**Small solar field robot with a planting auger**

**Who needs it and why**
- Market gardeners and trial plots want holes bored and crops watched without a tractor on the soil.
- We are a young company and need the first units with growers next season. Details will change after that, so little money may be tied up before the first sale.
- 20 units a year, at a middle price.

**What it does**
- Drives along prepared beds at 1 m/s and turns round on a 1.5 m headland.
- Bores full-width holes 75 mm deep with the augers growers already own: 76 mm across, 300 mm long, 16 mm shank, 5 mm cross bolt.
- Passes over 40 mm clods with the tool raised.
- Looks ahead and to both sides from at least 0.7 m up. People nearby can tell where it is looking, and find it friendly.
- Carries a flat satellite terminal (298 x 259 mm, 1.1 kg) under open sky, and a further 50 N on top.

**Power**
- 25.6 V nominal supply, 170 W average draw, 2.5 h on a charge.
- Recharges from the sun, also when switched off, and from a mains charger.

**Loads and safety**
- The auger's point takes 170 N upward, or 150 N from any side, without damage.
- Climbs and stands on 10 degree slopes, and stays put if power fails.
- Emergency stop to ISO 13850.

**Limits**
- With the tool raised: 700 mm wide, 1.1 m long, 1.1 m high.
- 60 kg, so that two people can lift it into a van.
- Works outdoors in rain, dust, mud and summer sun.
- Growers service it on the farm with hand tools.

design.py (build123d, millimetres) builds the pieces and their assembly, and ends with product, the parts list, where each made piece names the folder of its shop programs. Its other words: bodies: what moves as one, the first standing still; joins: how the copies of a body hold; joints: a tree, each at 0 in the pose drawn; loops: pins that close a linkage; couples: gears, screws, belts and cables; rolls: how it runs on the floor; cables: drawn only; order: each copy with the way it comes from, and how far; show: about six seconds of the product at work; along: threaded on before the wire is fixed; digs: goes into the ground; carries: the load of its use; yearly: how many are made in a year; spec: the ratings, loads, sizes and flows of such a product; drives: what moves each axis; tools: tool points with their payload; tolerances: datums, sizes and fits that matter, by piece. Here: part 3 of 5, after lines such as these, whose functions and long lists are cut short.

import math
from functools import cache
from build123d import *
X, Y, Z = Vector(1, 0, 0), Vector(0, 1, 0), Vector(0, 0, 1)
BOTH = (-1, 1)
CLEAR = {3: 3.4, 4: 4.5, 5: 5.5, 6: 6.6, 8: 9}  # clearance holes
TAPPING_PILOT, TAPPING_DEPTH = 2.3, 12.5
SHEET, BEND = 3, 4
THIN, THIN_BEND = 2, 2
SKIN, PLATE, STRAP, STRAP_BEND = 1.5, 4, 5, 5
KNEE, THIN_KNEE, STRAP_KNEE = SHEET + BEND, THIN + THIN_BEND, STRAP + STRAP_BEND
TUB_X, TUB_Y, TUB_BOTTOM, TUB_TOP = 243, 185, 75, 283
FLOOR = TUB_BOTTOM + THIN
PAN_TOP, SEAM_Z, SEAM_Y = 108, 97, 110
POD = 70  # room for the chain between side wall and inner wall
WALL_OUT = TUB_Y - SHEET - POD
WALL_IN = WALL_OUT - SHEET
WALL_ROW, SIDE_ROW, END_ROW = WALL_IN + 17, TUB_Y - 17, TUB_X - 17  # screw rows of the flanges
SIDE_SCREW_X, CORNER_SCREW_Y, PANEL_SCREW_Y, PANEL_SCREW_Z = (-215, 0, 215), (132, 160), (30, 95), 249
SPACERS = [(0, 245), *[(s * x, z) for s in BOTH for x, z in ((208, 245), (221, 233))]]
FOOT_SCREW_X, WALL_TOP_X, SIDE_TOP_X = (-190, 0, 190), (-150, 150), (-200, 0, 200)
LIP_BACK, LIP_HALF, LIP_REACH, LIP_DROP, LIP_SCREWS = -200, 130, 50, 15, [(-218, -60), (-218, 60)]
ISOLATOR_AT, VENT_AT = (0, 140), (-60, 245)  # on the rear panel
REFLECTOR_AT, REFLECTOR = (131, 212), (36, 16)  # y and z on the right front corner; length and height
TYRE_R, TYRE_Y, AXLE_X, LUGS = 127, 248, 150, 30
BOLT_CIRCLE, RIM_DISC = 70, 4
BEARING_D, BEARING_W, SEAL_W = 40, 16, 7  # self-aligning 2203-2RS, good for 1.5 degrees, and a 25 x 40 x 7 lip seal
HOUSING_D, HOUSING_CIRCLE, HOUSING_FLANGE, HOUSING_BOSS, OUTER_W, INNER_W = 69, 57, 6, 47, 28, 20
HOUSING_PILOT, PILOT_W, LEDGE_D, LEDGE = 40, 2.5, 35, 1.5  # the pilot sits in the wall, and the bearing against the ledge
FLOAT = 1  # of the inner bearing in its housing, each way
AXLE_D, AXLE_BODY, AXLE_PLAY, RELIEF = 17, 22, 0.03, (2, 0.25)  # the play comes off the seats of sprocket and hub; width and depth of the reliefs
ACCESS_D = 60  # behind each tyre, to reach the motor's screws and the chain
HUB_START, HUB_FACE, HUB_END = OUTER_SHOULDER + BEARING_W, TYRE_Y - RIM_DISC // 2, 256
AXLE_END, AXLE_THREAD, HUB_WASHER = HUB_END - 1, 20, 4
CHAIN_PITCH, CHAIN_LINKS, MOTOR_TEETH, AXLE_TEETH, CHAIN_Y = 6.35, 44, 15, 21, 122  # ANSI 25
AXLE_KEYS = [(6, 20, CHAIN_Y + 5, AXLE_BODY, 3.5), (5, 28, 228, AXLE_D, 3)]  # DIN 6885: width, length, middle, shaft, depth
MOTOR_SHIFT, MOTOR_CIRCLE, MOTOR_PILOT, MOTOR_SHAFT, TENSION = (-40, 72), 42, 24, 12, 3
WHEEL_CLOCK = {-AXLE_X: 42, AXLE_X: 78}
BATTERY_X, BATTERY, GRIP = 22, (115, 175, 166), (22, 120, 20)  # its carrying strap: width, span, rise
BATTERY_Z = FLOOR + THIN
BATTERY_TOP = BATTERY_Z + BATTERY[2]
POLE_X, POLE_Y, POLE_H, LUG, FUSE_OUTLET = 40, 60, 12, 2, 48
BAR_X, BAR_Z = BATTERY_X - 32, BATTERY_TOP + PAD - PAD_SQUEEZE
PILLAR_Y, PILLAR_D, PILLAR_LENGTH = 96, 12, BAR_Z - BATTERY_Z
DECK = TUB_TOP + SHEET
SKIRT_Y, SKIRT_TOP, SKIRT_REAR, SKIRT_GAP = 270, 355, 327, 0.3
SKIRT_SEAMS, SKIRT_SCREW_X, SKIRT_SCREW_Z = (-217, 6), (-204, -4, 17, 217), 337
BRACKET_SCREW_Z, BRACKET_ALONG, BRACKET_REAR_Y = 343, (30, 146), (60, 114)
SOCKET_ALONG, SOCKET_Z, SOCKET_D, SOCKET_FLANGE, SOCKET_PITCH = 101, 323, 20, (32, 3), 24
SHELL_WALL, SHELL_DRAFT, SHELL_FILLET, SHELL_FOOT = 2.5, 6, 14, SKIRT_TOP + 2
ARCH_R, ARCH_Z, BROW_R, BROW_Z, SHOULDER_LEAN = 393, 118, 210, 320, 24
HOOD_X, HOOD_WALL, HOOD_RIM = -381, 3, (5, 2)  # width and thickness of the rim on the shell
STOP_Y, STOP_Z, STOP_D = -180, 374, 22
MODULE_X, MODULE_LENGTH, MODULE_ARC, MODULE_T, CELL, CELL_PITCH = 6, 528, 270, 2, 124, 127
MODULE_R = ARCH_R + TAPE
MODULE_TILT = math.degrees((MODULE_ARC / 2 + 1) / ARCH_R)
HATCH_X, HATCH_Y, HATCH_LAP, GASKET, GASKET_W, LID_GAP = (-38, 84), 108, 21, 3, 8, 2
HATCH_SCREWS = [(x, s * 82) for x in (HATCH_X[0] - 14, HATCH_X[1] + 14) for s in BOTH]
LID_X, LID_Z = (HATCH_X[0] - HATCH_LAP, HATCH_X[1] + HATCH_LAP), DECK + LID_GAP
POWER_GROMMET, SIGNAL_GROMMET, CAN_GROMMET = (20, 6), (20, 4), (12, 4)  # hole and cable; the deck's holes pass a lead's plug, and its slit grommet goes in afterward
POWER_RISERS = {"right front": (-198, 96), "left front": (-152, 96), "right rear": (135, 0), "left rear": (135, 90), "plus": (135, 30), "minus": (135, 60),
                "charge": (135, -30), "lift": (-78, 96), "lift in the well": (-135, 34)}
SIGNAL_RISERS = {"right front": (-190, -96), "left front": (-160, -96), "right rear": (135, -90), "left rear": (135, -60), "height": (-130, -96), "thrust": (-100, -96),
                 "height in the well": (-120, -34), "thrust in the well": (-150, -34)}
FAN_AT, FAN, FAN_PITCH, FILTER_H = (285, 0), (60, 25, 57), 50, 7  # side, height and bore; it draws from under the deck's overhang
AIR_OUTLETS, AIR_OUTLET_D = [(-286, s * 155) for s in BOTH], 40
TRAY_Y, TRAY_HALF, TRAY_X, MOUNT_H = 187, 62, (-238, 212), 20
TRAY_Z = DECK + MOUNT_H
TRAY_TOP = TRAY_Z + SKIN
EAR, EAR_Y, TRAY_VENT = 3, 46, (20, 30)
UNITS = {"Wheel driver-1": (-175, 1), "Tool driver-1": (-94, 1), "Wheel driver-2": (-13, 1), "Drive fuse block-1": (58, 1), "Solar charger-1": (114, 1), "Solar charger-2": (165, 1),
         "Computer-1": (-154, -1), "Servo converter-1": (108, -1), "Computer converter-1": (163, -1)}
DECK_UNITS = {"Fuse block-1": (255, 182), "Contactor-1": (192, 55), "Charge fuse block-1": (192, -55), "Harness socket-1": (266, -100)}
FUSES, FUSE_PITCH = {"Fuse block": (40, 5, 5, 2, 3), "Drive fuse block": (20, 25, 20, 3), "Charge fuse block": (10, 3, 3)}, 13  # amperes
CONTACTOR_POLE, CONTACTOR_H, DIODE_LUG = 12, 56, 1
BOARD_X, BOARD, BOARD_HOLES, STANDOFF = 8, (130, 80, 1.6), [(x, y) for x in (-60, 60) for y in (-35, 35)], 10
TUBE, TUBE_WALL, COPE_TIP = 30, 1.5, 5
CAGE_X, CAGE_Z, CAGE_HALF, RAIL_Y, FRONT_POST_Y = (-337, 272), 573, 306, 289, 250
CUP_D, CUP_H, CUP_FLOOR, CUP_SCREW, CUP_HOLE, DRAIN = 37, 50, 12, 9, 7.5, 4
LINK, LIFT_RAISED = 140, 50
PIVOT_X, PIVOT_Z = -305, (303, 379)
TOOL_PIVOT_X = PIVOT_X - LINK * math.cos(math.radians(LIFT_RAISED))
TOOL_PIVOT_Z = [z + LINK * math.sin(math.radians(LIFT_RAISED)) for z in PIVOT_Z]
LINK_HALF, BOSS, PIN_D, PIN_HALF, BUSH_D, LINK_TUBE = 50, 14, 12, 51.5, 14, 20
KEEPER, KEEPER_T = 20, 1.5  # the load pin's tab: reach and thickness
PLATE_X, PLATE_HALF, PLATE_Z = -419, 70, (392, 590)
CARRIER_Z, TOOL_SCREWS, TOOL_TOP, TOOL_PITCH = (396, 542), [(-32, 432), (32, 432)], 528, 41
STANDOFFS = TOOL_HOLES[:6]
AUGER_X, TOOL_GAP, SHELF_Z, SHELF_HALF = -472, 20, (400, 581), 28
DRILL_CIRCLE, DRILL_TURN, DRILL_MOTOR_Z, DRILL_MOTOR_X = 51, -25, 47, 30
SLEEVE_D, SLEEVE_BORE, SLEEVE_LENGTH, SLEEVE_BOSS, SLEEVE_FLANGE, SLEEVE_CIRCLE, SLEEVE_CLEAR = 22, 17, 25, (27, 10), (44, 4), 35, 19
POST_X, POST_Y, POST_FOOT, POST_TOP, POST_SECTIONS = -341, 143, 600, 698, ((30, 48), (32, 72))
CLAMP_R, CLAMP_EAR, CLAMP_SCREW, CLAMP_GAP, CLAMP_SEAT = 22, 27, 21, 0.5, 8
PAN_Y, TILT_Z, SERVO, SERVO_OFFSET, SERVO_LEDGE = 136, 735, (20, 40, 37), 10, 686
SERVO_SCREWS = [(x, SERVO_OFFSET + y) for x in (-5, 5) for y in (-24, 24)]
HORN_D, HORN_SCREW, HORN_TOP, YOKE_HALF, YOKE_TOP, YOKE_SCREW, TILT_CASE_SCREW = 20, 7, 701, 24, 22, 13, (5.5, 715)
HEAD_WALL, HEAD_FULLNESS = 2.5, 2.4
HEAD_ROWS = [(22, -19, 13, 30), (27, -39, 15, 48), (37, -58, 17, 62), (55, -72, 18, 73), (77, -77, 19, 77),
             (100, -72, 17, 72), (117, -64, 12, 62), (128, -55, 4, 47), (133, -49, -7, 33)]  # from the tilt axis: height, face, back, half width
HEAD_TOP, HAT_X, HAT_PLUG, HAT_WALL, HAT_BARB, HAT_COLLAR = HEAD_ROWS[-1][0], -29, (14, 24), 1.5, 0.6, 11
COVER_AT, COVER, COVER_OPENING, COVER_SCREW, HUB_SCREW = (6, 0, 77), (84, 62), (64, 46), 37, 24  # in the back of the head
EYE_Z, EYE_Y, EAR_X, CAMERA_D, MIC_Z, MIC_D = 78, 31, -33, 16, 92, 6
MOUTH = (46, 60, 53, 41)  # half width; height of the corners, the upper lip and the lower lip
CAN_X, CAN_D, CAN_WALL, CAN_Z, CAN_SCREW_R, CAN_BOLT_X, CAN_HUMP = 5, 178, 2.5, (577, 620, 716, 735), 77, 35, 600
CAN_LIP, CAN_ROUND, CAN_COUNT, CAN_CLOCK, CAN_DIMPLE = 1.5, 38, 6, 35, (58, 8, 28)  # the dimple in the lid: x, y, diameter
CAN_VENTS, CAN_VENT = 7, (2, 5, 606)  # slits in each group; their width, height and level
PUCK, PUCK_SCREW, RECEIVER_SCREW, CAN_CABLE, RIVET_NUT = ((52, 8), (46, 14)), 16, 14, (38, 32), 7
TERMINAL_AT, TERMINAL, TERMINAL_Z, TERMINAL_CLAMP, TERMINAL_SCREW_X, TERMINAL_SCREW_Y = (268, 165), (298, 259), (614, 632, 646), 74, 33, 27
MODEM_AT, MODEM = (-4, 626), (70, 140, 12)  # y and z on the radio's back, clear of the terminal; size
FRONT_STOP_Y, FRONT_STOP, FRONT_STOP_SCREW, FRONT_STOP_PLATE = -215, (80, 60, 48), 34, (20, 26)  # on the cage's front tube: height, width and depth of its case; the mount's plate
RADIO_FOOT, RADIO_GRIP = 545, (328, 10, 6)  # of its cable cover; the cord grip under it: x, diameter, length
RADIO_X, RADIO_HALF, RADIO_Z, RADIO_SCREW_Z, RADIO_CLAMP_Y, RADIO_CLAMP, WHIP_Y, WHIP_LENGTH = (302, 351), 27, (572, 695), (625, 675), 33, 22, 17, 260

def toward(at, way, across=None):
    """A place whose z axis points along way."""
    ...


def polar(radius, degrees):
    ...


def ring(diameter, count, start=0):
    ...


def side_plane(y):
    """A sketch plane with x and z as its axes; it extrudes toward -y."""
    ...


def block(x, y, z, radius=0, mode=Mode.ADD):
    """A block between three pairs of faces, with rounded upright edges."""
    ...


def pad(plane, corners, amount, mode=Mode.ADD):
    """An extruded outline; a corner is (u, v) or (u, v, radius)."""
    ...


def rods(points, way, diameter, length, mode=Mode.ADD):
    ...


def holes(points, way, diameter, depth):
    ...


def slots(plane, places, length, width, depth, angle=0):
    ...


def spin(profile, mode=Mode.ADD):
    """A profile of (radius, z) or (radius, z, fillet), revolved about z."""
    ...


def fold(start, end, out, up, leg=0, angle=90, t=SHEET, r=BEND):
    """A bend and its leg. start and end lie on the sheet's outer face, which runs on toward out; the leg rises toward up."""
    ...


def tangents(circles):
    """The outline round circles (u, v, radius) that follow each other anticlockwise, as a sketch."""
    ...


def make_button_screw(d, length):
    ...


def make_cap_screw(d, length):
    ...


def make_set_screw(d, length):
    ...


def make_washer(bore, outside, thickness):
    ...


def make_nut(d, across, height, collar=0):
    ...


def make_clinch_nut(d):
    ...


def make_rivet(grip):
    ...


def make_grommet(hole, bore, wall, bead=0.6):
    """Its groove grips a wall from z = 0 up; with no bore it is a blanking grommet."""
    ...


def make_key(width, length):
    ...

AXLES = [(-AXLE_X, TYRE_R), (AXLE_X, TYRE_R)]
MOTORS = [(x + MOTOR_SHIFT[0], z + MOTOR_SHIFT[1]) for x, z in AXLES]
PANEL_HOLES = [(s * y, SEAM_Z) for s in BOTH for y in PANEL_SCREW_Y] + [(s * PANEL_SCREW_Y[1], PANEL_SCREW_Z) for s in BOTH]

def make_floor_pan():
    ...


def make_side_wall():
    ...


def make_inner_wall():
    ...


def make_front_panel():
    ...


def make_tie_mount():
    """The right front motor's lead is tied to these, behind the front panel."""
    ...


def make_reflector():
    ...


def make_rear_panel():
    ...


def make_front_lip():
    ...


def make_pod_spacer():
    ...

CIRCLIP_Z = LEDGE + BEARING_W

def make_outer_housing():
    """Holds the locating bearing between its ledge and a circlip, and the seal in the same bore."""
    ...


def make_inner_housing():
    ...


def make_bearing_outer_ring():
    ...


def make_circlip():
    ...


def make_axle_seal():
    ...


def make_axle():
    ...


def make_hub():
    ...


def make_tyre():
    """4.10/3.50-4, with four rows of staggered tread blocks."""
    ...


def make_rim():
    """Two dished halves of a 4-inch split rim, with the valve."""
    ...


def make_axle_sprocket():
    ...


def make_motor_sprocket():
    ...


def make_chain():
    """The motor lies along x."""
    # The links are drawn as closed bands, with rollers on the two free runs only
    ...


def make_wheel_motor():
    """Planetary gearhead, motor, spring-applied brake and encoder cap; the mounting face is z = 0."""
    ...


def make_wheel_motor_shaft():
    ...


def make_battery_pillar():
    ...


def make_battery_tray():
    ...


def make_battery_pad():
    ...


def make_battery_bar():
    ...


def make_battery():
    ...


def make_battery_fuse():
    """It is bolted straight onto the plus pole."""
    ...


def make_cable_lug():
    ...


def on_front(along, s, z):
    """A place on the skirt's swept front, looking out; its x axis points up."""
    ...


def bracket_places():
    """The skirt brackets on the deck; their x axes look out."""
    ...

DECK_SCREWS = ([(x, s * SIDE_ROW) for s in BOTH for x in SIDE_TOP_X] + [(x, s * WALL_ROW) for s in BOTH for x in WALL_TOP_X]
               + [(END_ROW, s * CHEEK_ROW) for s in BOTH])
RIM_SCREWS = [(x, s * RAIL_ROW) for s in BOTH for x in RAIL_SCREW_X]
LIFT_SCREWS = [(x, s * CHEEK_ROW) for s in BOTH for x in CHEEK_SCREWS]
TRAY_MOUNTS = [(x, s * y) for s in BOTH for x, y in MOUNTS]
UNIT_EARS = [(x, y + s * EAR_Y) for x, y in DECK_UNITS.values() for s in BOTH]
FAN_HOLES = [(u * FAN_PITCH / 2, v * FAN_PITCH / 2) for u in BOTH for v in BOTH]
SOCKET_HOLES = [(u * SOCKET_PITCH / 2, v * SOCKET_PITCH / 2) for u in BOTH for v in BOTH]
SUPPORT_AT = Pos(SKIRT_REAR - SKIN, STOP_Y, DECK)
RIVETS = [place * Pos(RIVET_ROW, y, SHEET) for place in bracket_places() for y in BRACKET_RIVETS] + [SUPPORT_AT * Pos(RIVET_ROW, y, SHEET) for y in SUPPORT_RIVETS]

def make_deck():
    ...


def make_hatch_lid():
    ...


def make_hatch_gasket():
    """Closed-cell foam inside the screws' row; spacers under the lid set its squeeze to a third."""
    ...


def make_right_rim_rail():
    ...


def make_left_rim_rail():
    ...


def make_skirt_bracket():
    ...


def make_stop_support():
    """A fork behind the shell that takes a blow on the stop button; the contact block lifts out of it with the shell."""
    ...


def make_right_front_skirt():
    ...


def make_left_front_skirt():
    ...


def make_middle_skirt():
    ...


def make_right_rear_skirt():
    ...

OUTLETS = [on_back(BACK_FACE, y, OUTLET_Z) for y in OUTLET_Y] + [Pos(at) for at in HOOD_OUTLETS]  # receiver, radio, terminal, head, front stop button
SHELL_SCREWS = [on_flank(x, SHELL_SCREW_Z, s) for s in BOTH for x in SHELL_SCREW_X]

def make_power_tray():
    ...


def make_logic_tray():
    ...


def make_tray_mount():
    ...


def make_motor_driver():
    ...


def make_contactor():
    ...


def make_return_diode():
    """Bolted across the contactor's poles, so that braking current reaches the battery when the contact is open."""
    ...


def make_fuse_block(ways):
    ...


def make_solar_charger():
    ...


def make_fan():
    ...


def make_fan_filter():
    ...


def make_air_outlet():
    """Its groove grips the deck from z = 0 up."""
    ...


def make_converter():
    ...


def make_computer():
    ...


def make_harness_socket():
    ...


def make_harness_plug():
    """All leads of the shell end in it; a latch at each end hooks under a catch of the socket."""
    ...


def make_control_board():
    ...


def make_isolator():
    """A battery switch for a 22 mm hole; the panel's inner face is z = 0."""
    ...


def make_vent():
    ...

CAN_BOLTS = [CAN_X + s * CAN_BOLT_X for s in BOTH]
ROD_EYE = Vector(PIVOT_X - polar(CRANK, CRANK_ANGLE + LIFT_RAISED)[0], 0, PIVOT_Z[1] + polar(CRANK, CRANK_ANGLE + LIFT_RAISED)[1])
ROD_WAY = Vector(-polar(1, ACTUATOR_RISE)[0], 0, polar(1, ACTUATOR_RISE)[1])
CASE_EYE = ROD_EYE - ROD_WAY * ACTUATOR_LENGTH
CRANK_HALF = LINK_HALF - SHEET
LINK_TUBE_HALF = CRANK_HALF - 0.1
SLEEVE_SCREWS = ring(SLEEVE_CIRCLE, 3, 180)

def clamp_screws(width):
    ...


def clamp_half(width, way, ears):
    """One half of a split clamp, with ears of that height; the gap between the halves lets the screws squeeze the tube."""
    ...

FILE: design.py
@cache
def make_stop_case():
    """The back is z = 0, and the cable gland points along -x."""
    high, wide, deep = FRONT_STOP
    with BuildPart() as case:
        block((-high / 2, high / 2), (-wide / 2, wide / 2), (0, deep), 6)
        rods([(-high / 2, 0, deep / 2)], -X, 14, 10)
        holes([(0, 0, deep)], -Z, STOP_D, 12)
        holes([(s * FRONT_STOP_SCREW, 0, 0) for s in BOTH], Z, 4, 8)
    return case.part


POST_CLAMP = toward((CAGE_X[0] - POST_X, 0, 0), X, -Z)
POST_CABLE_Z, POST_GROMMET, POST_HOLLOW = 618, 16, 11
NECK_DUCT, DUCT_D, LEAD_SLOT = (Vector(0, -17, 66), Vector(0, -39, POST_TOP - CAGE_Z)), 12, (4.4, 5)  # it passes a plug, and ends outside the pan bracket's sweep


@cache
def make_head_post():
    """The origin lies under the column, level with the cross tube's axis."""
    foot, top, ledge, y = POST_FOOT - CAGE_Z, POST_TOP - CAGE_Z, SERVO_LEDGE - CAGE_Z, PAN_Y - POST_Y
    clamp = clamp_half(POST_SECTIONS[0][1], 1, 16)
    with BuildPart() as post:
        for z, (deep, wide) in zip((foot + 0.5, top), POST_SECTIONS):
            with BuildSketch(Plane.XY.offset(z)):
                RectangleRounded(deep, wide, 3)
        loft()
        add(POST_CLAMP * clamp)
        block((CAGE_X[0] - POST_X + CLAMP_GAP, 14), (-21, 21), (foot - 1, foot + 1))
        block((-12, 12), (y + SERVO_OFFSET - 28, y + SERVO_OFFSET + 28), (ledge, top), 2, Mode.SUBTRACT)
        block((-10.4, 10.4), (y + SERVO_OFFSET - 20.4, y + SERVO_OFFSET + 20.4), (ledge - 34, ledge), 0.5, Mode.SUBTRACT)
        block((-LEAD_SLOT[0] / 2, LEAD_SLOT[0] / 2), (y + SERVO_OFFSET - 20.4 - LEAD_SLOT[1], y), (ledge - 34, ledge), mode=Mode.SUBTRACT)  # for the servo's lead
        block((-POST_HOLLOW, POST_HOLLOW), (-19, 19), (foot + 6, ledge - 30), 3, Mode.SUBTRACT)
        holes([(u, y + v, ledge) for u, v in SERVO_SCREWS], -Z, TAPPING_PILOT, TAPPING_DEPTH)
        holes([(0, 0, POST_CABLE_Z - CAGE_Z)], X, POST_GROMMET, 20)  # the cable leaves at the back
        holes([NECK_DUCT[0]], NECK_DUCT[1] - NECK_DUCT[0], DUCT_D, 70)  # duct for the neck's leads
        holes([(0, 14, foot + 7.5)], X, 3, 20)  # drain
    return post.part


@cache
def make_terminal_mount():
    top = TERMINAL_Z[0] - CAGE_Z
    clamp = clamp_half(TERMINAL_CLAMP, 1, 12)
    with BuildPart() as mount:
        add(clamp)
        for s in BOTH:
            pad(side_plane(s * TERMINAL_SCREW_Y + 9), [(-CLAMP_EAR + 3, 12), (-12, 12), (0, CLAMP_R - 2), (12, 12), (CLAMP_EAR - 3, 12), (12, top - 8), (12, top - 4), (-12, top - 4), (-12, top - 8)], 18)
            block((-40, 40), (s * TERMINAL_SCREW_Y - 9, s * TERMINAL_SCREW_Y + 9), (top - 5, top), 4)
        holes([(k * TERMINAL_SCREW_X, s * TERMINAL_SCREW_Y, top) for k in BOTH for s in BOTH], -Z, CLEAR[4], 5)
    return mount.part


@cache
def make_terminal():
    (x, y), (foot, brim, top) = [size / 2 for size in TERMINAL], TERMINAL_Z
    with BuildPart() as terminal:
        for z, less in ((foot, 80), (brim, 3)):
            with BuildSketch(Plane.XY.offset(z)):
                RectangleRounded(2 * (x - less), 2 * (y - less), 6)
        loft()
        block((-x, x), (-y, y), (brim, top), 6)
        chamfer(terminal.faces().sort_by(Axis.Z)[-1].edges(), 1.5)
        holes([(CAGE_X[1] - TERMINAL_AT[0] + k * TERMINAL_SCREW_X, s * TERMINAL_SCREW_Y, foot) for k in BOTH for s in BOTH], Z, 4, 9)
    return terminal.part


@cache
def make_modem():
    with BuildPart() as modem:
        block((-MODEM[0] / 2, MODEM[0] / 2), (-MODEM[1] / 2, MODEM[1] / 2), (0, MODEM[2]), 9)
        fillet(modem.faces().sort_by(Axis.Z)[-1].edges(), 2)
    return modem.part


@cache
def make_radio_bracket():
    back, top, wide = RADIO_X[0] - CAGE_X[1], RADIO_Z[1] - CAGE_Z, RADIO_CLAMP_Y + RADIO_CLAMP / 2
    clamp = clamp_half(RADIO_CLAMP, 1, 12)
    with BuildPart() as bracket:
        with Locations(*[(0, s * RADIO_CLAMP_Y, 0) for s in BOTH]):
            add(clamp)
        pad(side_plane(wide - 2), [(-10, 19), (back, 19), (back, 26), (-6, 26)], 2 * wide - 4)
        for z, front, half in ((26, 2, 22), (top, back - 11, 15)):
            with BuildSketch(Plane.XY.offset(z)):
                with Locations(((front + back) / 2, 0)):
                    Rectangle(back - front, 2 * half)
        loft()
        holes([(back, 0, z - CAGE_Z) for z in RADIO_SCREW_Z], -X, CLEAR[4], 8)
        holes([(back - 8, 0, z - CAGE_Z) for z in RADIO_SCREW_Z], -X, 8.4, 40)
    return bracket.part


@cache
def make_radio():
    (x0, x1), (low, top) = RADIO_X, RADIO_Z
    x = (x0 + x1) / 2
    with BuildPart() as radio:
        block(RADIO_X, (-RADIO_HALF, RADIO_HALF), RADIO_Z, 7)
        fillet(radio.faces().sort_by(Axis.Z)[-1].edges(), 3)
        block((x0 + 4, x1 - 2), (3 - RADIO_HALF, RADIO_HALF - 3), (RADIO_FOOT, low), 9)  # cable cover
        block(RADIO_X, (-RADIO_HALF, RADIO_HALF), (low - 12, low - 2), 8)  # the cover's collar
        holes([(x0, 0, z) for z in RADIO_SCREW_Z], X, 4, 10)
        for s in BOTH:
            block((x0 + 17, x1 - 7), (s * RADIO_HALF, s * (RADIO_HALF - 0.8)), (low + 26, top - 40), mode=Mode.SUBTRACT)
            holes([(x1 - 14, s * RADIO_HALF, z) for z in (low + 6, top - 24)], -s * Y, 4, 1.5)
            slots(Plane((x0 + 10, s * RADIO_HALF, 0), x_dir=X, z_dir=-s * Y), [(0, s * z) for z in (610, 655)], 10, 3, 1, 90)
        holes([(x, s * WHIP_Y, top) for s in BOTH], -Z, 8, 8)
    return radio.part


@cache
def make_radio_cord_grip():
    _, outside, length = RADIO_GRIP
    return make_washer(5, outside, length)


@cache
def make_whip():
    with BuildPart() as whip:
        spin([(0, -7), (4, -7), (4, 0), (9, 0), (9, 30), (8, 34), (7.5, 195), (5.5, 220), (5, WHIP_LENGTH, 3), (0, WHIP_LENGTH)])
    return whip.part


# ---------------------------------------------------------------- canister (about its own axis)

CAN_SCREWS = ring(2 * CAN_SCREW_R, CAN_COUNT, CAN_CLOCK)
CAN_VENT_ANGLES = [CAN_CLOCK + (k + 0.5) * 360 / CAN_COUNT + 3.2 * (n - CAN_VENTS // 2) for k in range(CAN_COUNT) for n in range(CAN_VENTS)]


@cache
def make_canister_bowl():
    r, (low, seam, _, _), (slit, tall, level) = CAN_D / 2, CAN_Z, CAN_VENT
    with BuildPart() as bowl:
        block((-54, 54), (-20, 20), (low, CAN_HUMP), 6)
        rods([(-r, 0, CAGE_Z)], X, TUBE + 6, 2 * r)
        rods([(*at, low) for at in CAN_SCREWS], Z, 14, seam - low)
        spin([(0, low + 1.5), (r - 1, low + 1.5, CAN_ROUND - 2), (r - 1, seam + 1), (0, seam + 1)], Mode.INTERSECT)
        spin([(0, low), (r + CAN_LIP, low, CAN_ROUND), (r + CAN_LIP, seam - CAN_LIP), (r, seam), (r - CAN_WALL, seam), (r - CAN_WALL, low + 3, CAN_ROUND - 4), (0, low + 3)])
        holes([(-r, 0, CAGE_Z)], X, TUBE, 2 * r)
        holes([(*at, low) for at in CAN_SCREWS], Z, 7, seam - low - 4)
        holes([(*at, low) for at in CAN_SCREWS], Z, CLEAR[3], seam - low)
        holes([(s * CAN_BOLT_X, 0, CAN_HUMP) for s in BOTH], -Z, CLEAR[5], 20)
        holes([(s * CAN_BOLT_X, 0, CAGE_Z) for s in BOTH], Z, 11, TUBE / 2 + 1.5)  # room for the rivet nuts' heads
        holes([(0, s * RECEIVER_SCREW, CAN_HUMP) for s in BOTH], -Z, TAPPING_PILOT, TAPPING_DEPTH)
        holes([(*CAN_CABLE, low)], Z, CAN_GROMMET[0], 6)
        holes([(-CAN_CABLE[0], -CAN_CABLE[1], low)], Z, DRAIN, 6)
        with Locations(*[Pos(*polar(r - 2, angle), level) * Rot(0, 0, angle) for angle in CAN_VENT_ANGLES]):
            Box(12, slit, tall, mode=Mode.SUBTRACT)
    return bowl.part


@cache
def make_canister_body():
    r, (_, low, high, _) = CAN_D / 2, CAN_Z
    with BuildPart() as body:
        spin([(r - CAN_WALL, low), (r, low), (r, high), (r - CAN_WALL, high)])
        for screw, root in zip(CAN_SCREWS, ring(CAN_D - 7.2, CAN_COUNT, CAN_CLOCK)):
            extrude(Plane.XY.offset(low) * tangents([(*screw, 4), (*root, 3)]), high - low, dir=Z)
        holes([(*at, low) for at in CAN_SCREWS], Z, TAPPING_PILOT, TAPPING_DEPTH)
        holes([(*at, high) for at in CAN_SCREWS], -Z, TAPPING_PILOT, TAPPING_DEPTH)
    return body.part


@cache
def make_canister_lid():
    r, (_, _, low, top), flat, (*dimple, across) = CAN_D / 2, CAN_Z, 0.7 * PUCK[0][0], CAN_DIMPLE
    with BuildPart() as lid:
        spin([(0, top), (flat, top), (r + CAN_LIP, top - 3, 12), (r + CAN_LIP, low + CAN_LIP), (r, low), (r - CAN_WALL, low), (r - CAN_WALL, top - 5.5, 8), (flat, top - 3), (0, top - 3)])
        rods([(*at, low) for at in CAN_SCREWS], Z, 12, top - low - 4)
        rods([(*dimple, top - 5.5)], Z, across + 4, 3)
        holes([(*dimple, top - 3)], Z, across, 3)
        holes([(*at, low + 4) for at in CAN_SCREWS], Z, 7, top - low)
        holes([(*at, low) for at in CAN_SCREWS] + [(s * PUCK_SCREW, 0, low) for s in BOTH], Z, CLEAR[3], top - low)
        holes([(0, 0, low)], Z, 10, top - low)
    return lid.part


@cache
def make_gnss_antenna():
    with BuildPart() as antenna:
        for side, height in PUCK:
            block((-side / 2, side / 2), (-side / 2, side / 2), (0, height), 8)
        fillet(antenna.faces().sort_by(Axis.Z)[-1].edges(), 2)
        holes([(s * PUCK_SCREW, 0, 0) for s in BOTH], Z, 3, 7)
    return antenna.part


@cache
def make_gnss_receiver():
    with BuildPart() as receiver:
        block((-24, 24), (-19, 19), (0, 2), 3)
        block((-22, 22), (-9, 9), (0, 14), 2)
        holes([(0, s * RECEIVER_SCREW, 0) for s in BOTH], Z, CLEAR[3], 2)
    return receiver.part


# ---------------------------------------------------------------- neck and head

@cache
def make_pan_servo():
    """A standard 40 x 20 servo; the origin is on its shaft, at the underside of its ears."""
    x, y, z = SERVO
    with BuildPart() as servo:
        block((-x / 2, x / 2), (SERVO_OFFSET - y / 2, SERVO_OFFSET + y / 2), (10 - z, 10), 1)
        block((-9, 9), (SERVO_OFFSET - 27.5, SERVO_OFFSET + 27.5), (0, 2.5), 1)
        rods([(0, 0, 14 - z)], -Y, 4, y / 2 - SERVO_OFFSET + 3)  # the lead's strain relief
        holes([(*at, 0) for at in SERVO_SCREWS], Z, 4, 2.5)
        holes([(0, 0, 10)], -Z, 6.1, 8)
    return servo.part


@cache
def make_pan_horn():
    top = HORN_TOP - SERVO_LEDGE
    with BuildPart() as horn:
        spin([(0, 2.1), (3, 2.1), (3, 10.2), (HORN_D / 2, 10.2), (HORN_D / 2, top), (0, top)])
        holes([(s * HORN_SCREW, 0, top) for s in BOTH], -Z, 3, top - 10)
    return horn.part


def channel(half_x, half_y, z, up, leg):
    """A thin U whose web's outer face lies at z; its legs end in the outline leg, given as (x, z)."""
    flat = half_y + THIN - THIN_KNEE
    block((-half_x, half_x), (-flat, flat), (z, z + up * THIN))
    for s in BOTH:
        fold((-half_x, s * flat, z), (half_x, s * flat, z), s * Y, up * Z, t=THIN, r=THIN_BEND)
        pad(side_plane(s * half_y + (s > 0) * THIN), [(-half_x, z + up * THIN_KNEE), (half_x, z + up * THIN_KNEE), *leg], THIN)


@cache
def make_pan_bracket():
    """This and the pieces that follow have their origin where the pan and tilt axes cross."""
    foot, z, half = HORN_TOP - TILT_Z, TILT_CASE_SCREW[1] - TILT_Z, SERVO[2] / 2
    with BuildPart() as bracket:
        channel(12, half, foot, 1, [(12, z + 6, 3), (-12, z + 6, 3)])
        holes([(s * HORN_SCREW, 0, foot) for s in BOTH], Z, CLEAR[3], THIN)
        holes([(s * TILT_CASE_SCREW[0], half + THIN, z) for s in BOTH], -Y, CLEAR[3], 2 * (half + THIN))
    return bracket.part


@cache
def make_tilt_servo():
    x, z, y = SERVO
    with BuildPart() as servo:
        block((-x / 2, x / 2), (-y / 2, y / 2), (11 - z, 11), 1)
        holes([(0, y / 2, 0)], -Y, 6.1, y)
        for s in BOTH:
            holes([(k * TILT_CASE_SCREW[0], s * y / 2, TILT_CASE_SCREW[1] - TILT_Z) for k in BOTH], -s * Y, 3, 6)
    return servo.part


@cache
def make_tilt_horn():
    """The output disc and the idler disc of a two-sided servo."""
    with BuildPart() as horn:
        rods([(0, -YOKE_HALF, 0)], Y, 6, 2 * YOKE_HALF)
        for s in BOTH:
            rods([(0, s * YOKE_HALF, 0)], -s * Y, HORN_D, YOKE_HALF - SERVO[2] / 2 - 0.2)
            holes([(k * HORN_SCREW, s * YOKE_HALF, 0) for k in BOTH], -s * Y, 3, 6)
    return horn.part


@cache
def make_tilt_yoke():
    with BuildPart() as yoke:
        channel(12, YOKE_HALF, YOKE_TOP, -1, [(12, -11, 10), (-12, -11, 10)])
        holes([(0, s * YOKE_SCREW, YOKE_TOP) for s in BOTH], -Z, CLEAR[3], THIN)
        holes([(s * HORN_SCREW, YOKE_HALF + THIN, 0) for s in BOTH], -Y, CLEAR[3], 2 * (YOKE_HALF + THIN))
    return yoke.part


def oval(z, x0, x1, half, fullness=2):
    power = lambda value: math.copysign(abs(value) ** (2 / fullness), value)
    with BuildSketch(Plane.XY.offset(z)) as section:
        with BuildLine():
            Spline(*[((x0 + x1) / 2 + (x1 - x0) / 2 * power(u), half * power(v)) for u, v in ring(2, 16)], periodic=True)
        make_face()
    return section.sketch


@cache
def head_form(inset=0):
    rows = HEAD_ROWS
    if inset:  # the rows are set in square to the skin; the end rows are left out, which makes the floor 5 mm thick
        slope = lambda k, i: (rows[k + 1][i] - rows[k - 1][i]) / (rows[k + 1][0] - rows[k - 1][0])
        rows = [(row[0], *(row[i] + way * inset * math.hypot(1, slope(k, i)) for i, way in ((1, 1), (2, -1), (3, -1)))) for k, row in enumerate(rows) if 0 < k < len(rows) - 1]
    sections = [oval(*row, HEAD_FULLNESS) for row in rows]
    with BuildPart() as form:
        loft(sections)
    return form.part


EYES = [toward((-74, s * EYE_Y, EYE_Z), -X) for s in BOTH] + [toward((EAR_X, s * 77, EYE_Z), s * Y) for s in BOTH]
MICROPHONE = toward((-75, 0, MIC_Z), -X)
COVER_PLANE = Plane(COVER_AT, x_dir=Y, z_dir=X)
HUB_AT, HUB_H, HUB_EAR, HEAD_CABLE = toward(COVER_AT, -X, Y), 8, 2, (-26, -14)


def cover_window(size, more, span, mode=Mode.ADD):
    """A rounded block about the cover's middle, between two depths from its seat."""
    with BuildSketch(COVER_PLANE.offset(span[0])) as outline:
        RectangleRounded(size[0] + 2 * more, size[1] + 2 * more, size[1] / 5 + more)
    extrude(outline.sketch, span[1] - span[0], mode=mode)


def on_cover(y, depth=0):
    return [COVER_PLANE.from_local_coords((s * y, 0, depth)) for s in BOTH]


def smile(less=0):
    half, corner, upper, lower = MOUTH
    with BuildSketch(Plane.YZ.offset(-50)) as outline:
        with BuildLine():
            ThreePointArc((less - half, corner - less), (0, upper - less), (half - less, corner - less))
            ThreePointArc((less - half, corner - 2 + less), (0, lower + less), (half - less, corner - 2 + less))
            for s in BOTH:
                Line((s * (half - less), corner - less), (s * (half - less), corner - 2 + less))
        make_face()
    return outline.sketch


@cache
def make_head():
    skin, room, mouth = head_form(), head_form(HEAD_WALL), smile()
    with BuildPart() as hollow:
        add(room)
        block((-14, 30), (-22, 22), (YOKE_TOP, YOKE_TOP + 14), 4, Mode.SUBTRACT)  # seat for the yoke's screws
        cover_window(COVER, HEAD_WALL, (-HEAD_WALL, 20), Mode.SUBTRACT)  # ledge for the cover
        holes(on_cover(COVER_SCREW), -X, 8, TAPPING_DEPTH)
        with BuildSketch(Plane((HAT_X, 0, HEAD_TOP))):  # collar for the hat
            Ellipse(HAT_PLUG[0] + 3, HAT_PLUG[1] + 3)
        extrude(amount=-HAT_COLLAR, mode=Mode.SUBTRACT)
        for place in EYES:
            holes([(place * Pos(0, 0, -16)).position], place.z_axis.direction, CAMERA_D + 5, 30)
    with BuildPart() as head:
        add(skin)
        add(hollow.part, mode=Mode.SUBTRACT)
        for place in EYES:
            holes([(place * Pos(0, 0, -22)).position], place.z_axis.direction, CAMERA_D + 0.4, 30)
        holes([(MICROPHONE * Pos(0, 0, -12)).position], -X, MIC_D + 0.4, 20)
        extrude(mouth, 40, dir=-X, mode=Mode.SUBTRACT)
        holes([(0, s * YOKE_SCREW, YOKE_TOP) for s in BOTH], Z, TAPPING_PILOT, TAPPING_DEPTH)
        holes([(*HEAD_CABLE, YOKE_TOP - 2)], Z, 13, 14)
        with BuildSketch(Plane((HAT_X, 0, HEAD_TOP))):
            Ellipse(HAT_PLUG[0] + 0.2, HAT_PLUG[1] + 0.2)
        extrude(amount=-HAT_COLLAR - 1, mode=Mode.SUBTRACT)
        cover_window(COVER, 0, (0, 20), Mode.SUBTRACT)
        cover_window(COVER_OPENING, 0, (-HEAD_WALL - 1, 0), Mode.SUBTRACT)
        holes(on_cover(COVER_SCREW), -X, TAPPING_PILOT, TAPPING_DEPTH - 1)
    return head.part


@cache
def make_head_cover():
    """The hub is screwed to it and comes out with it, so the leads are plugged in outside the head."""
    skin, room = head_form(), head_form(HEAD_WALL)
    with BuildPart() as hollow:
        cover_window(COVER_OPENING, 0, (0, 20))
        add(room, mode=Mode.INTERSECT)
        holes(on_cover(HUB_SCREW), X, 8, 20)
    with BuildPart() as cover:
        cover_window(COVER, -0.3, (0, 20))
        add(skin, mode=Mode.INTERSECT)
        add(hollow.part, mode=Mode.SUBTRACT)
        holes(on_cover(HUB_SCREW), X, TAPPING_PILOT, 9)
        holes(on_cover(COVER_SCREW), X, CLEAR[3], 20)
        holes(on_cover(COVER_SCREW, 3), X, 6.2, 20)
    return cover.part


@cache
def make_camera_hub():
    with BuildPart() as hub:
        block((-19, 19), (-14, 14), (0, HUB_H), 1.5)
        block((-HUB_SCREW - 4, HUB_SCREW + 4), (-4, 4), (0, HUB_EAR), 2)
        holes([(s * HUB_SCREW, 0, 0) for s in BOTH], Z, CLEAR[3], HUB_EAR)
    return hub.part


@cache
def make_mouth_grille():
    skin, mouth = head_form(), smile(0.15)
    with BuildPart() as grille:
        extrude(mouth, 40, dir=-X)
        with Locations((0.8, 0, 0)):
            add(skin, mode=Mode.INTERSECT)
        block((-90, -50), (0.6 - MOUTH[0], MOUTH[0] - 0.6), (0, HEAD_TOP), mode=Mode.INTERSECT)  # play at both corners
        holes([(-50, y, (MOUTH[2] + MOUTH[3]) / 2) for y in (-7, 0, 7)], -X, 2.5, 40)
    return grille.part


@cache
def make_camera():
    r = CAMERA_D / 2
    with BuildPart() as camera:
        spin([(0, -20), (r, -20), (r, 0.5), (r - 1, 1.5), (5, 1.5), (4, 2.6, 4), (0, 3.2)])
    return camera.part


@cache
def make_microphone():
    with BuildPart() as capsule:
        spin([(0, -8), (MIC_D / 2, -8), (MIC_D / 2, 0, 0.5), (0, 0)])
    return capsule.part


@cache
def make_box(x, y, z):
    with BuildPart() as case:
        block((-x / 2, x / 2), (-y / 2, y / 2), (0, z), 1.5)
    return case.part


@cache
def make_hat():
    """The origin is the middle of its seat on the head; two tabs of its plug snap under the head's collar, and are pressed free through the head's cover."""
    x, catch, end = HAT_PLUG[0], -HAT_COLLAR - 0.2, -HAT_COLLAR - 6
    tip = x + 0.2 + HAT_BARB
    with BuildPart() as hat:
        with BuildSketch(Plane.YZ):
            with BuildLine():
                FilletPolyline((-84, 24), (-66, 0), (66, 0), (84, 24), radius=44)
                offset(amount=3.5, side=Side.LEFT)
            make_face()
        extrude(amount=80, both=True)
        with BuildSketch():
            Ellipse(70, 80)
        extrude(amount=40, mode=Mode.INTERSECT)
        loft([oval(z, -long, long, wide) for z, long, wide in ((2, 39, 33), (26, 37, 31), (38, 35, 29), (47, 25, 22), (54, 11, 12))])
        with BuildSketch():
            Ellipse(*HAT_PLUG)
        extrude(amount=end)
        for s in BOTH:
            pad(side_plane(3), [(s * (x - 0.5), catch), (s * tip, catch), (s * tip, catch - 1), (s * (x - 0.5), end)], 6)
        for y in (-4, 3):
            block((-tip, tip), (y, y + 1), (end, 0), mode=Mode.SUBTRACT)
        loft([oval(z, -long, long, wide) for z, long, wide in ((3, 35, 29), (26, 34, 28), (37, 32, 26), (44, 22, 19))], mode=Mode.SUBTRACT)
        with BuildSketch(Plane.XY.offset(end)):
            Ellipse(HAT_PLUG[0] - HAT_WALL, HAT_PLUG[1] - HAT_WALL)
        extrude(amount=6 - end, mode=Mode.SUBTRACT)
        holes([(-40, 0, 60)], X, 17, 80)  # the crown's crease
    return hat.part

# ---------------------------------------------------------------- where the copies stand

def screws_at(points, way):
    return [toward(point, way) for point in points]


def nuts_under(screws, grip):
    """Nuts on the far side of what these screws pass through."""
    return [screw * Pos(0, 0, -grip) * Rot(180, 0, 0) for screw in screws]


def on_both(places):
    return [turn * place for turn in SIDES for place in places]


DATUM = Location()
SIDES = [DATUM, Rot(0, 0, 180)]  # right, left
WHEEL_NAMES = ["right front", "right rear", "left rear", "left front"]
WHEELS = [place * Rot(0, 0, WHEEL_CLOCK[round(place.position.X)]) for place in on_both([toward((x, 0, z), Y, X) for x, z in AXLES])]
CHAIN_WAY = Vector(MOTOR_SHIFT[0], 0, MOTOR_SHIFT[1])
WHEEL_MOTORS = on_both([toward((x, WALL_IN, z), Y, CHAIN_WAY) for x, z in MOTORS])
MOTOR_SPROCKETS = [motor * Pos(0, 0, CHAIN_Y - WALL_IN) for motor in WHEEL_MOTORS]
AXLE_SPROCKETS = [wheel * Pos(0, 0, CHAIN_Y) for wheel in WHEELS]
CHAINS = on_both([toward((x, CHAIN_Y, z), Y, CHAIN_WAY) for x, z in AXLES])
OUTER_HOUSINGS = on_both([toward((x, TUB_Y, z), Y, Z) for x, z in AXLES])
INNER_HOUSINGS = on_both([toward((x, WALL_IN, z), -Y, Z) for x, z in AXLES])
BEARINGS = [housing * Pos(0, 0, LEDGE) for housing in OUTER_HOUSINGS] + [housing * Pos(0, 0, LEDGE + FLOAT) for housing in INNER_HOUSINGS]
OUTER_SCREWS, INNER_SCREWS = [[housing * Pos(*at, HOUSING_FLANGE) for housing in housings for at in ring(HOUSING_CIRCLE, 3)] for housings in (OUTER_HOUSINGS, INNER_HOUSINGS)]
ACCESS_PLUGS = on_both([toward((x, TUB_Y - SHEET, z), Y) for x, z in MOTORS])
MOTOR_SCREWS = [motor * Pos(*at, SHEET) for motor in WHEEL_MOTORS for at in ring(MOTOR_CIRCLE, 4)]
KEYS = [[wheel * toward((shaft / 2 - depth, 0, middle), X, Z) for wheel in WHEELS] for _, _, middle, shaft, depth in AXLE_KEYS]
WHEEL_WASHERS = [wheel * Pos(*at, HUB_FACE + RIM_DISC) for wheel in WHEELS for at in ring(BOLT_CIRCLE, 4)]
POD_SPACERS = on_both(screws_at([(x, WALL_OUT, z) for x, z in SPACERS], Y))
SPACER_SCREWS = nuts_under(POD_SPACERS, SHEET) + [spacer * Pos(0, 0, POD + SHEET) for spacer in POD_SPACERS]

SIDE_SCREWS = on_both(screws_at([(x, TUB_Y, SEAM_Z) for x in SIDE_SCREW_X], Y)
                      + [toward((s * TUB_X, y, SEAM_Z), s * X) for s in BOTH for y in CORNER_SCREW_Y])
PANEL_SCREWS = on_both(screws_at([(TUB_X, y, z) for y, z in PANEL_HOLES], X))
TIE_SCREWS = [toward((-TUB_X, s * PANEL_SCREW_Y[0], PANEL_SCREW_Z), -X, s * Y) for s in BOTH]
FOOT_SCREWS = on_both(screws_at([(x, WALL_ROW, TUB_BOTTOM) for x in FOOT_SCREW_X], -Z))
LIP_BOLTS = screws_at([(*at, TUB_BOTTOM - SHEET) for at in LIP_SCREWS], -Z)
DECK_BOLTS = screws_at([(*at, DECK) for at in DECK_SCREWS], Z)
RIM_BOLTS = screws_at([(*at, DECK + THIN) for at in RIM_SCREWS], Z)
LIFT_BOLTS = screws_at([(*at, DECK + SHEET) for at in LIFT_SCREWS], Z)
HATCH_BOLTS = screws_at([(*at, LID_Z + THIN) for at in HATCH_SCREWS], Z)
TOOL_BOLTS = screws_at([(PLATE_X, y, z) for y, z in TOOL_SCREWS], -X)
CLINCH_M5 = {  # by the sheet that they are pressed into
    "Floor pan-1": nuts_under(SIDE_SCREWS + [p for p in PANEL_SCREWS if p.position.Z < PAN_TOP] + LIP_BOLTS, SHEET + THIN),
    **{f"Inner wall-{k + 1}": nuts_under([p for p in FOOT_SCREWS if p.position.Y * s > 0], THIN + SHEET)
       + nuts_under([p for p in PANEL_SCREWS if p.position.Y * s > 0 and p.position.Z > PAN_TOP] + [p for p in DECK_BOLTS if abs(p.position.Y - s * WALL_ROW) < 1], 2 * SHEET)
       + nuts_under(INNER_SCREWS[6 * k:6 * k + 6], HOUSING_FLANGE + SHEET) for k, s in enumerate((1, -1))},
    **{f"Side wall-{k + 1}": nuts_under([p for p in DECK_BOLTS if abs(p.position.Y - s * SIDE_ROW) < 1], 2 * SHEET)
       + nuts_under(OUTER_SCREWS[6 * k:6 * k + 6], HOUSING_FLANGE + SHEET) for k, s in enumerate((1, -1))},
    "Rear panel-1": nuts_under(DECK_BOLTS[-2:], 2 * SHEET),
    "Front panel-1": nuts_under(LIFT_BOLTS[1::3], 3 * SHEET),
    "Deck-1": nuts_under(RIM_BOLTS, THIN + SHEET) + nuts_under(LIFT_BOLTS[0::3] + LIFT_BOLTS[2::3], 2 * SHEET) + nuts_under(HATCH_BOLTS, LID_Z + THIN - TUB_TOP),
    "Carrier-1": nuts_under(TOOL_BOLTS, PLATE + SHEET),
}

POLES = [Pos(BATTERY_X + POLE_X, s * POLE_Y, BATTERY_TOP + POLE_H) for s in BOTH]  # plus, minus
BRACKETS = bracket_places()
RAIL_SKIRT_SCREWS = [toward((x, s * SKIRT_Y, SKIRT_SCREW_Z), s * Y) for s in BOTH for x in SKIRT_SCREW_X]
BRACKET_SCREWS = [bracket * toward((SKIN, 0, BRACKET_SCREW_Z - DECK), X) for bracket in BRACKETS]
UNIT_AT = {name: Pos(x, s * TRAY_Y, TRAY_TOP) * SIDES[s < 0] for name, (x, s) in UNITS.items()}
UNIT_SCREWS = [place * Pos(0, s * EAR_Y, EAR) for place in UNIT_AT.values() for s in BOTH]
UNIT_AT |= {name: Pos(*at, DECK) for name, at in DECK_UNITS.items()}
EAR_SCREWS = screws_at([(*at, DECK + EAR) for at in UNIT_EARS], Z)
DIODE_AT = UNIT_AT["Contactor-1"] * Pos(0, 0, CONTACTOR_H)
FAN_SCREWS = screws_at([(FAN_AT[0] + u, FAN_AT[1] + v, TUB_TOP - FILTER_H) for u, v in FAN_HOLES], -Z)
LOAD_PIN = toward(CASE_EYE - Y * (PIN_HALF + SHEET), -Y, -X)
KEEPER_SCREW = LOAD_PIN * Pos(KEEPER, 0, KEEPER_T)
CLINCH_M4 = {
    **{f"{side} rim rail-1": nuts_under([p for p in RAIL_SKIRT_SCREWS if p.position.Y * s > 0], SKIN + THIN)
       + nuts_under([p for p in SHELL_SCREWS if p.position.Y * s > 0], SHELL_WALL + THIN) for side, s in (("Right", 1), ("Left", -1))},
    **{f"Skirt bracket-{k + 1}": nuts_under([screw], SKIN + SHEET) for k, screw in enumerate(BRACKET_SCREWS)},
    **{f"{side} tray-1": nuts_under([p for p in UNIT_SCREWS if p.position.Y * s > 0], EAR + SKIN) for side, s in (("Power", 1), ("Logic", -1))},
    "Deck-1": nuts_under(EAR_SCREWS, EAR + SHEET),
    "Left lift cheek-1": nuts_under([KEEPER_SCREW], KEEPER_T + SHEET),
}
BOARD_AT = Pos(BOARD_X, -TRAY_Y, TRAY_Z + STANDOFF)
SOCKETS = [on_front(SOCKET_ALONG, s, SOCKET_Z) for s in (1, -1)]  # tool, charger
SOCKET_SCREWS = [socket * Pos(*at, SOCKET_FLANGE[1]) for socket in SOCKETS for at in SOCKET_HOLES]
SOCKET_MOUTHS = [socket * Pos(0, 0, 5) for socket in SOCKETS]
HANGING_CAP = toward((-372, 150, 222), (0.5, 0.3, 0.8))
OUTLET_NUTS = nuts_under(OUTLETS[:3], SHELL_WALL) + nuts_under([place * Rot(0, 0, 30) for place in OUTLETS[3:]], HOOD_WALL)
ISOLATOR = toward((TUB_X - SHEET, *ISOLATOR_AT), X, Y)
VENT = toward((TUB_X, *VENT_AT), X)
MODULES = [Pos(MODULE_X, 0, ARCH_Z) * Rot(s * MODULE_TILT, 0, 0) for s in BOTH]
CELLS = [module * Rot(s * math.degrees(CELL_PITCH / 2 / (MODULE_R + MODULE_T)), 0, 0) * Pos(k * CELL_PITCH, 0, 0) for module in MODULES for s in BOTH for k in (-1.5, -0.5, 0.5, 1.5)]

UPPER_LINK, LOWER_LINK = [Pos(PIVOT_X, 0, z) * Rot(0, LIFT_RAISED, 0) for z in PIVOT_Z[::-1]]
BUSHES = [link * toward((x, s * LINK_HALF, 0), s * Y) for link in (LOWER_LINK, UPPER_LINK) for x in (0, -LINK) for s in BOTH]
LINK_TUBES = [link * toward((x, -LINK_TUBE_HALF, 0), Y) for link in (LOWER_LINK, UPPER_LINK) for x in (0, -LINK)]
PINS = [toward((x, -PIN_HALF, z), Y) for z_pair in zip(PIVOT_Z, TOOL_PIVOT_Z) for x, z in zip((PIVOT_X, TOOL_PIVOT_X), z_pair)] + [toward(ROD_EYE - Y * CRANK_HALF, Y)]  # the last is the crank's
PIN_WASHERS = nuts_under(PINS, SHEET)
EYE_SPACERS = [toward(eye + Y * s * half, -s * Y) for eye, half in ((CASE_EYE, PIN_HALF - 0.1), (ROD_EYE, CRANK_HALF - 0.1)) for s in BOTH]
ACTUATOR = toward(CASE_EYE, ROD_WAY, Y.cross(ROD_WAY))
DRILL = Pos(AUGER_X, 0, 0)
DRILL_MOTOR = Pos(AUGER_X, 0, SHELF_Z[1]) * Rot(0, 0, DRILL_TURN)
BUSH_SCREWS = [DRILL * toward((*at, SHELF_Z[0] - SLEEVE_FLANGE[1]), -Z) for at in SLEEVE_SCREWS]
TOOL_SPACERS = screws_at([(PLATE_X, y, z) for y, z in STANDOFFS], -X)

TUBE_PLUGS = [toward((x, s * CAGE_HALF, CAGE_Z), s * Y) for x in CAGE_X for s in BOTH]
POST = Pos(POST_X, POST_Y, CAGE_Z)
TERMINAL_MOUNT = Pos(CAGE_X[1], TERMINAL_AT[1], CAGE_Z)
RADIO_BRACKET = Pos(CAGE_X[1], 0, CAGE_Z)
FRONT_STOP_MOUNT = toward((CAGE_X[0], FRONT_STOP_Y, CAGE_Z), -X, Z)
FRONT_STOP_AT = FRONT_STOP_MOUNT * Pos(0, 0, FRONT_STOP_PLATE[1])
CLAMPS = [(POST * POST_CLAMP, POST_SECTIONS[0][1]), (TERMINAL_MOUNT, TERMINAL_CLAMP), *[(RADIO_BRACKET * Pos(0, s * RADIO_CLAMP_Y, 0), RADIO_CLAMP) for s in BOTH], (FRONT_STOP_MOUNT, RADIO_CLAMP)]
CLAMP_INSERTS = [clamp * toward((*at, CLAMP_GAP), -Z) for clamp, width in CLAMPS for at in clamp_screws(width)]
RIVET_NUTS = [Pos(x, 0, CAGE_Z + TUBE / 2) for x in CAN_BOLTS]
CANISTER = Pos(CAN_X, 0, 0)
PAN_SERVO = Pos(POST_X, PAN_Y, SERVO_LEDGE)
NECK = Pos(POST_X, PAN_Y, TILT_Z)
SPEAKER = NECK * toward((-50, 0, (MOUTH[2] + MOUTH[3]) / 2), X, Y)


if __name__ == "__main__":
    assembly = Compound(children=[
        # tub
        DATUM * make_floor_pan(),  # Floor pan-1
        *[side * make_side_wall() for side in SIDES],  # Side wall
        *[side * make_inner_wall() for side in SIDES],  # Inner wall
        SIDES[1] * make_front_panel(),  # Front panel-1
        DATUM * make_rear_panel(),  # Rear panel-1
        DATUM * make_front_lip(),  # Front lip-1
        *[at * make_pod_spacer() for at in POD_SPACERS],  # Pod spacer
        *[at * make_button_screw(5, 12) for at in SPACER_SCREWS],  # Spacer screw
        *[at * make_button_screw(5, 12) for at in SIDE_SCREWS],  # Side screw
        *[at * make_button_screw(5, 12) for at in PANEL_SCREWS],  # Panel screw
        *[at * make_button_screw(5, 12) for at in TIE_SCREWS],  # Tie screw
        *[at * make_tie_mount() for at in nuts_under(TIE_SCREWS, SHEET)],  # Tie mount
        toward((-TUB_X, *REFLECTOR_AT), -X, Y) * make_reflector(),  # Reflector-1
        *[at * make_button_screw(5, 12) for at in FOOT_SCREWS + LIP_BOLTS],  # Floor screw
        *[at * make_clinch_nut(5) for nuts in CLINCH_M5.values() for at in nuts],  # Clinch nut M5
        *[at * make_clinch_nut(4) for nuts in CLINCH_M4.values() for at in nuts],  # Clinch nut M4
        ISOLATOR * make_isolator(),  # Battery isolator-1
        ISOLATOR * Pos(0, 0, SHEET) * make_nut(STOP_D, 28, 5),  # Isolator nut-1
        VENT * make_vent(),  # Membrane vent-1
        nuts_under([VENT], SHEET)[0] * make_nut(12, 17, 4),  # Vent nut-1
        # wheel drives
        *[at * make_outer_housing() for at in OUTER_HOUSINGS],  # Outer housing
        *[at * make_inner_housing() for at in INNER_HOUSINGS],  # Inner housing
        *[at * make_button_screw(5, 12) for at in OUTER_SCREWS],  # Outer housing screw with thread lock
        *[at * make_button_screw(5, 12) for at in INNER_SCREWS],  # Inner housing screw with thread lock
        *[at * make_bearing_outer_ring() for at in BEARINGS],  # Bearing outer ring
        *[at * make_washer(AXLE_D, 24.4, BEARING_W) for at in BEARINGS],  # Bearing inner ring
        *[at * Pos(0, 0, CIRCLIP_Z + 0.05) * make_circlip() for at in OUTER_HOUSINGS],  # Circlip
        *[at * Pos(0, 0, OUTER_W - SEAL_W) * make_axle_seal() for at in OUTER_HOUSINGS],  # Axle seal
        *[at * make_axle() for at in WHEELS],  # Axle
        *[at * make_key(*AXLE_KEYS[0][:2]) for at in KEYS[0]],  # Sprocket key
        *[at * make_key(*AXLE_KEYS[1][:2]) for at in KEYS[1]],  # Hub key
        *[at * make_axle_sprocket() for at in AXLE_SPROCKETS],  # Axle sprocket
        *[at * toward((0, AXLE_BODY / 2 + 6, 8), Y) * make_set_screw(5, 6) for at in AXLE_SPROCKETS],  # Axle set screw with thread lock
        *[at * make_wheel_motor() for at in WHEEL_MOTORS],  # Wheel gearmotor
        *[at * make_wheel_motor_shaft() for at in WHEEL_MOTORS],  # Wheel motor shaft
        *[at * make_button_screw(5, 10) for at in MOTOR_SCREWS],  # Motor screw with thread lock
        *[at * make_motor_sprocket() for at in MOTOR_SPROCKETS],  # Motor sprocket
        *[at * toward((0, MOTOR_SHAFT / 2 + 5, 8), Y) * make_set_screw(4, 5) for at in MOTOR_SPROCKETS],  # Motor set screw with thread lock
        *[at * make_chain() for at in CHAINS],  # Chain
        *[at * make_grommet(ACCESS_D, 0, SHEET, 2) for at in ACCESS_PLUGS],  # Blanking grommet
        *[at * make_hub() for at in WHEELS],  # Hub
        *[at * Pos(0, 0, HUB_END) * make_washer(8.4, 29, HUB_WASHER) for at in WHEELS],  # Hub washer
        *[at * Pos(0, 0, HUB_END + HUB_WASHER) * make_cap_screw(8, 20) for at in WHEELS],  # Hub screw with thread lock
        *[at * Pos(0, 0, TYRE_Y) * make_rim() for at in WHEELS],  # Rim
        *[at * Pos(0, 0, TYRE_Y) * make_tyre() for at in WHEELS],  # Tyre
        *[at * make_washer(8.4, 16, 1.6) for at in WHEEL_WASHERS],  # Wheel washer
        *[at * Pos(0, 0, 1.6) * make_cap_screw(8, 20) for at in WHEEL_WASHERS],  # Wheel bolt with thread lock
        # battery
        Pos(BATTERY_X, 0, FLOOR) * make_battery_tray(),  # Battery tray-1
        Pos(BATTERY_X, 0, BATTERY_Z) * make_battery(),  # Battery-1
        *[Pos(BAR_X, s * PILLAR_Y, BATTERY_Z) * make_battery_pillar() for s in BOTH],  # Battery pillar
        *[toward((BAR_X, s * PILLAR_Y, TUB_BOTTOM), -Z) * make_button_screw(6, 16) for s in BOTH],  # Pillar screw
        Pos(BAR_X, 0, BAR_Z) * make_battery_bar(),  # Battery bar-1
        Pos(BAR_X, 0, BAR_Z) * make_battery_pad(),  # Battery pad-1
        *[Pos(BAR_X, s * PILLAR_Y, BAR_Z + THIN) * make_button_screw(6, 12) for s in BOTH],  # Bar screw
        POLES[0] * make_battery_fuse(),  # Battery fuse-1
        POLES[1] * make_cable_lug(),  # Cable lug-1
        *[at * Pos(0, 0, LUG) * make_button_screw(6, 12) for at in POLES],  # Pole screw
        # deck
        DATUM * make_deck(),  # Deck-1
        *[at * make_button_screw(5, 12) for at in DECK_BOLTS],  # Deck screw
        *[Pos(*at, TUB_TOP) * make_grommet(*POWER_GROMMET, SHEET) for at in POWER_RISERS.values()],  # Power grommet
        *[Pos(*at, TUB_TOP) * make_grommet(*SIGNAL_GROMMET, SHEET) for at in SIGNAL_RISERS.values()],  # Signal grommet
        Pos(*FAN_AT, DECK) * make_fan(),  # Fan-1
        toward((*FAN_AT, TUB_TOP), -Z) * make_fan_filter(),  # Fan filter-1
        *[at * make_button_screw(4, 40) for at in FAN_SCREWS],  # Fan screw
        *[at * make_nut(4, 7, 3.2, 1.8) for at in nuts_under(FAN_SCREWS, FILTER_H + SHEET + FAN[1])],  # Fan nut
        *[Pos(*at, TUB_TOP) * make_air_outlet() for at in AIR_OUTLETS],  # Air outlet
        Pos(0, 0, DECK) * make_hatch_gasket(),  # Hatch gasket-1
        *[Pos(*at, DECK) * make_washer(5.3, 10, LID_GAP) for at in HATCH_SCREWS],  # Lid spacer
        Pos(0, 0, LID_Z) * make_hatch_lid(),  # Hatch lid-1
        *[at * make_button_screw(5, 12) for at in HATCH_BOLTS],  # Hatch screw
        DATUM * make_right_rim_rail(),  # Right rim rail-1
        DATUM * make_left_rim_rail(),  # Left rim rail-1
        *[at * make_button_screw(5, 12) for at in RIM_BOLTS],  # Rail screw
        *[at * make_skirt_bracket() for at in BRACKETS],  # Skirt bracket
        SUPPORT_AT * make_stop_support(),  # Stop support-1
        *[at * make_rivet(2 * SHEET) for at in RIVETS],  # Bracket rivet
        # electrics
        *[Pos(*at, DECK) * make_tray_mount() for at in TRAY_MOUNTS],  # Tray mount
        *[toward((*at, TUB_TOP), -Z) * make_button_screw(5, 10) for at in TRAY_MOUNTS],  # Mount screw
        *[Pos(*at, TRAY_TOP) * make_button_screw(5, 8) for at in TRAY_MOUNTS],  # Tray screw
        Pos(0, TRAY_Y, TRAY_Z) * make_power_tray(),  # Power tray-1
        Pos(0, -TRAY_Y, TRAY_Z) * make_logic_tray(),  # Logic tray-1
        UNIT_AT["Tool driver-1"] * make_motor_driver(),  # Tool driver-1
        *[UNIT_AT[f"Wheel driver-{k}"] * make_motor_driver() for k in (1, 2)],  # Wheel driver
        UNIT_AT["Contactor-1"] * make_contactor(),  # Contactor-1
        DIODE_AT * make_return_diode(),  # Return diode-1
        *[DIODE_AT * Pos(s * CONTACTOR_POLE, 0, DIODE_LUG) * make_button_screw(5, 8) for s in BOTH],  # Contactor screw
        UNIT_AT["Fuse block-1"] * make_fuse_block(len(FUSES["Fuse block"])),  # Fuse block-1
        UNIT_AT["Drive fuse block-1"] * make_fuse_block(len(FUSES["Drive fuse block"])),  # Drive fuse block-1
        UNIT_AT["Charge fuse block-1"] * make_fuse_block(len(FUSES["Charge fuse block"])),  # Charge fuse block-1
        *[UNIT_AT[f"Solar charger-{k}"] * make_solar_charger() for k in (1, 2)],  # Solar charger
        UNIT_AT["Computer-1"] * make_computer(),  # Computer-1
        UNIT_AT["Servo converter-1"] * make_converter(),  # Servo converter-1
        UNIT_AT["Computer converter-1"] * make_converter(),  # Computer converter-1
        *[at * make_button_screw(4, 8) for at in UNIT_SCREWS],  # Unit screw
        UNIT_AT["Harness socket-1"] * make_harness_socket(),  # Harness socket-1
        UNIT_AT["Harness socket-1"] * make_harness_plug(),  # Harness plug-1
        *[at * make_button_screw(4, 10) for at in EAR_SCREWS],  # Ear screw
        *[BOARD_AT * Pos(*at, -STANDOFF) * make_washer(3, 4.2, STANDOFF) for at in BOARD_HOLES],  # Board standoff
        BOARD_AT * make_control_board(),  # Control board-1
        *[BOARD_AT * Pos(*at, BOARD[2]) * make_button_screw(3, 6) for at in BOARD_HOLES],  # Board screw
        # skirt and shell
        DATUM * make_right_front_skirt(),  # Right front skirt-1
        DATUM * make_left_front_skirt(),  # Left front skirt-1
        *[Pos(0, s * (SKIRT_Y - SKIN / 2), 0) * make_middle_skirt() for s in BOTH],  # Middle skirt
        DATUM * make_right_rear_skirt(),  # Right rear skirt-1
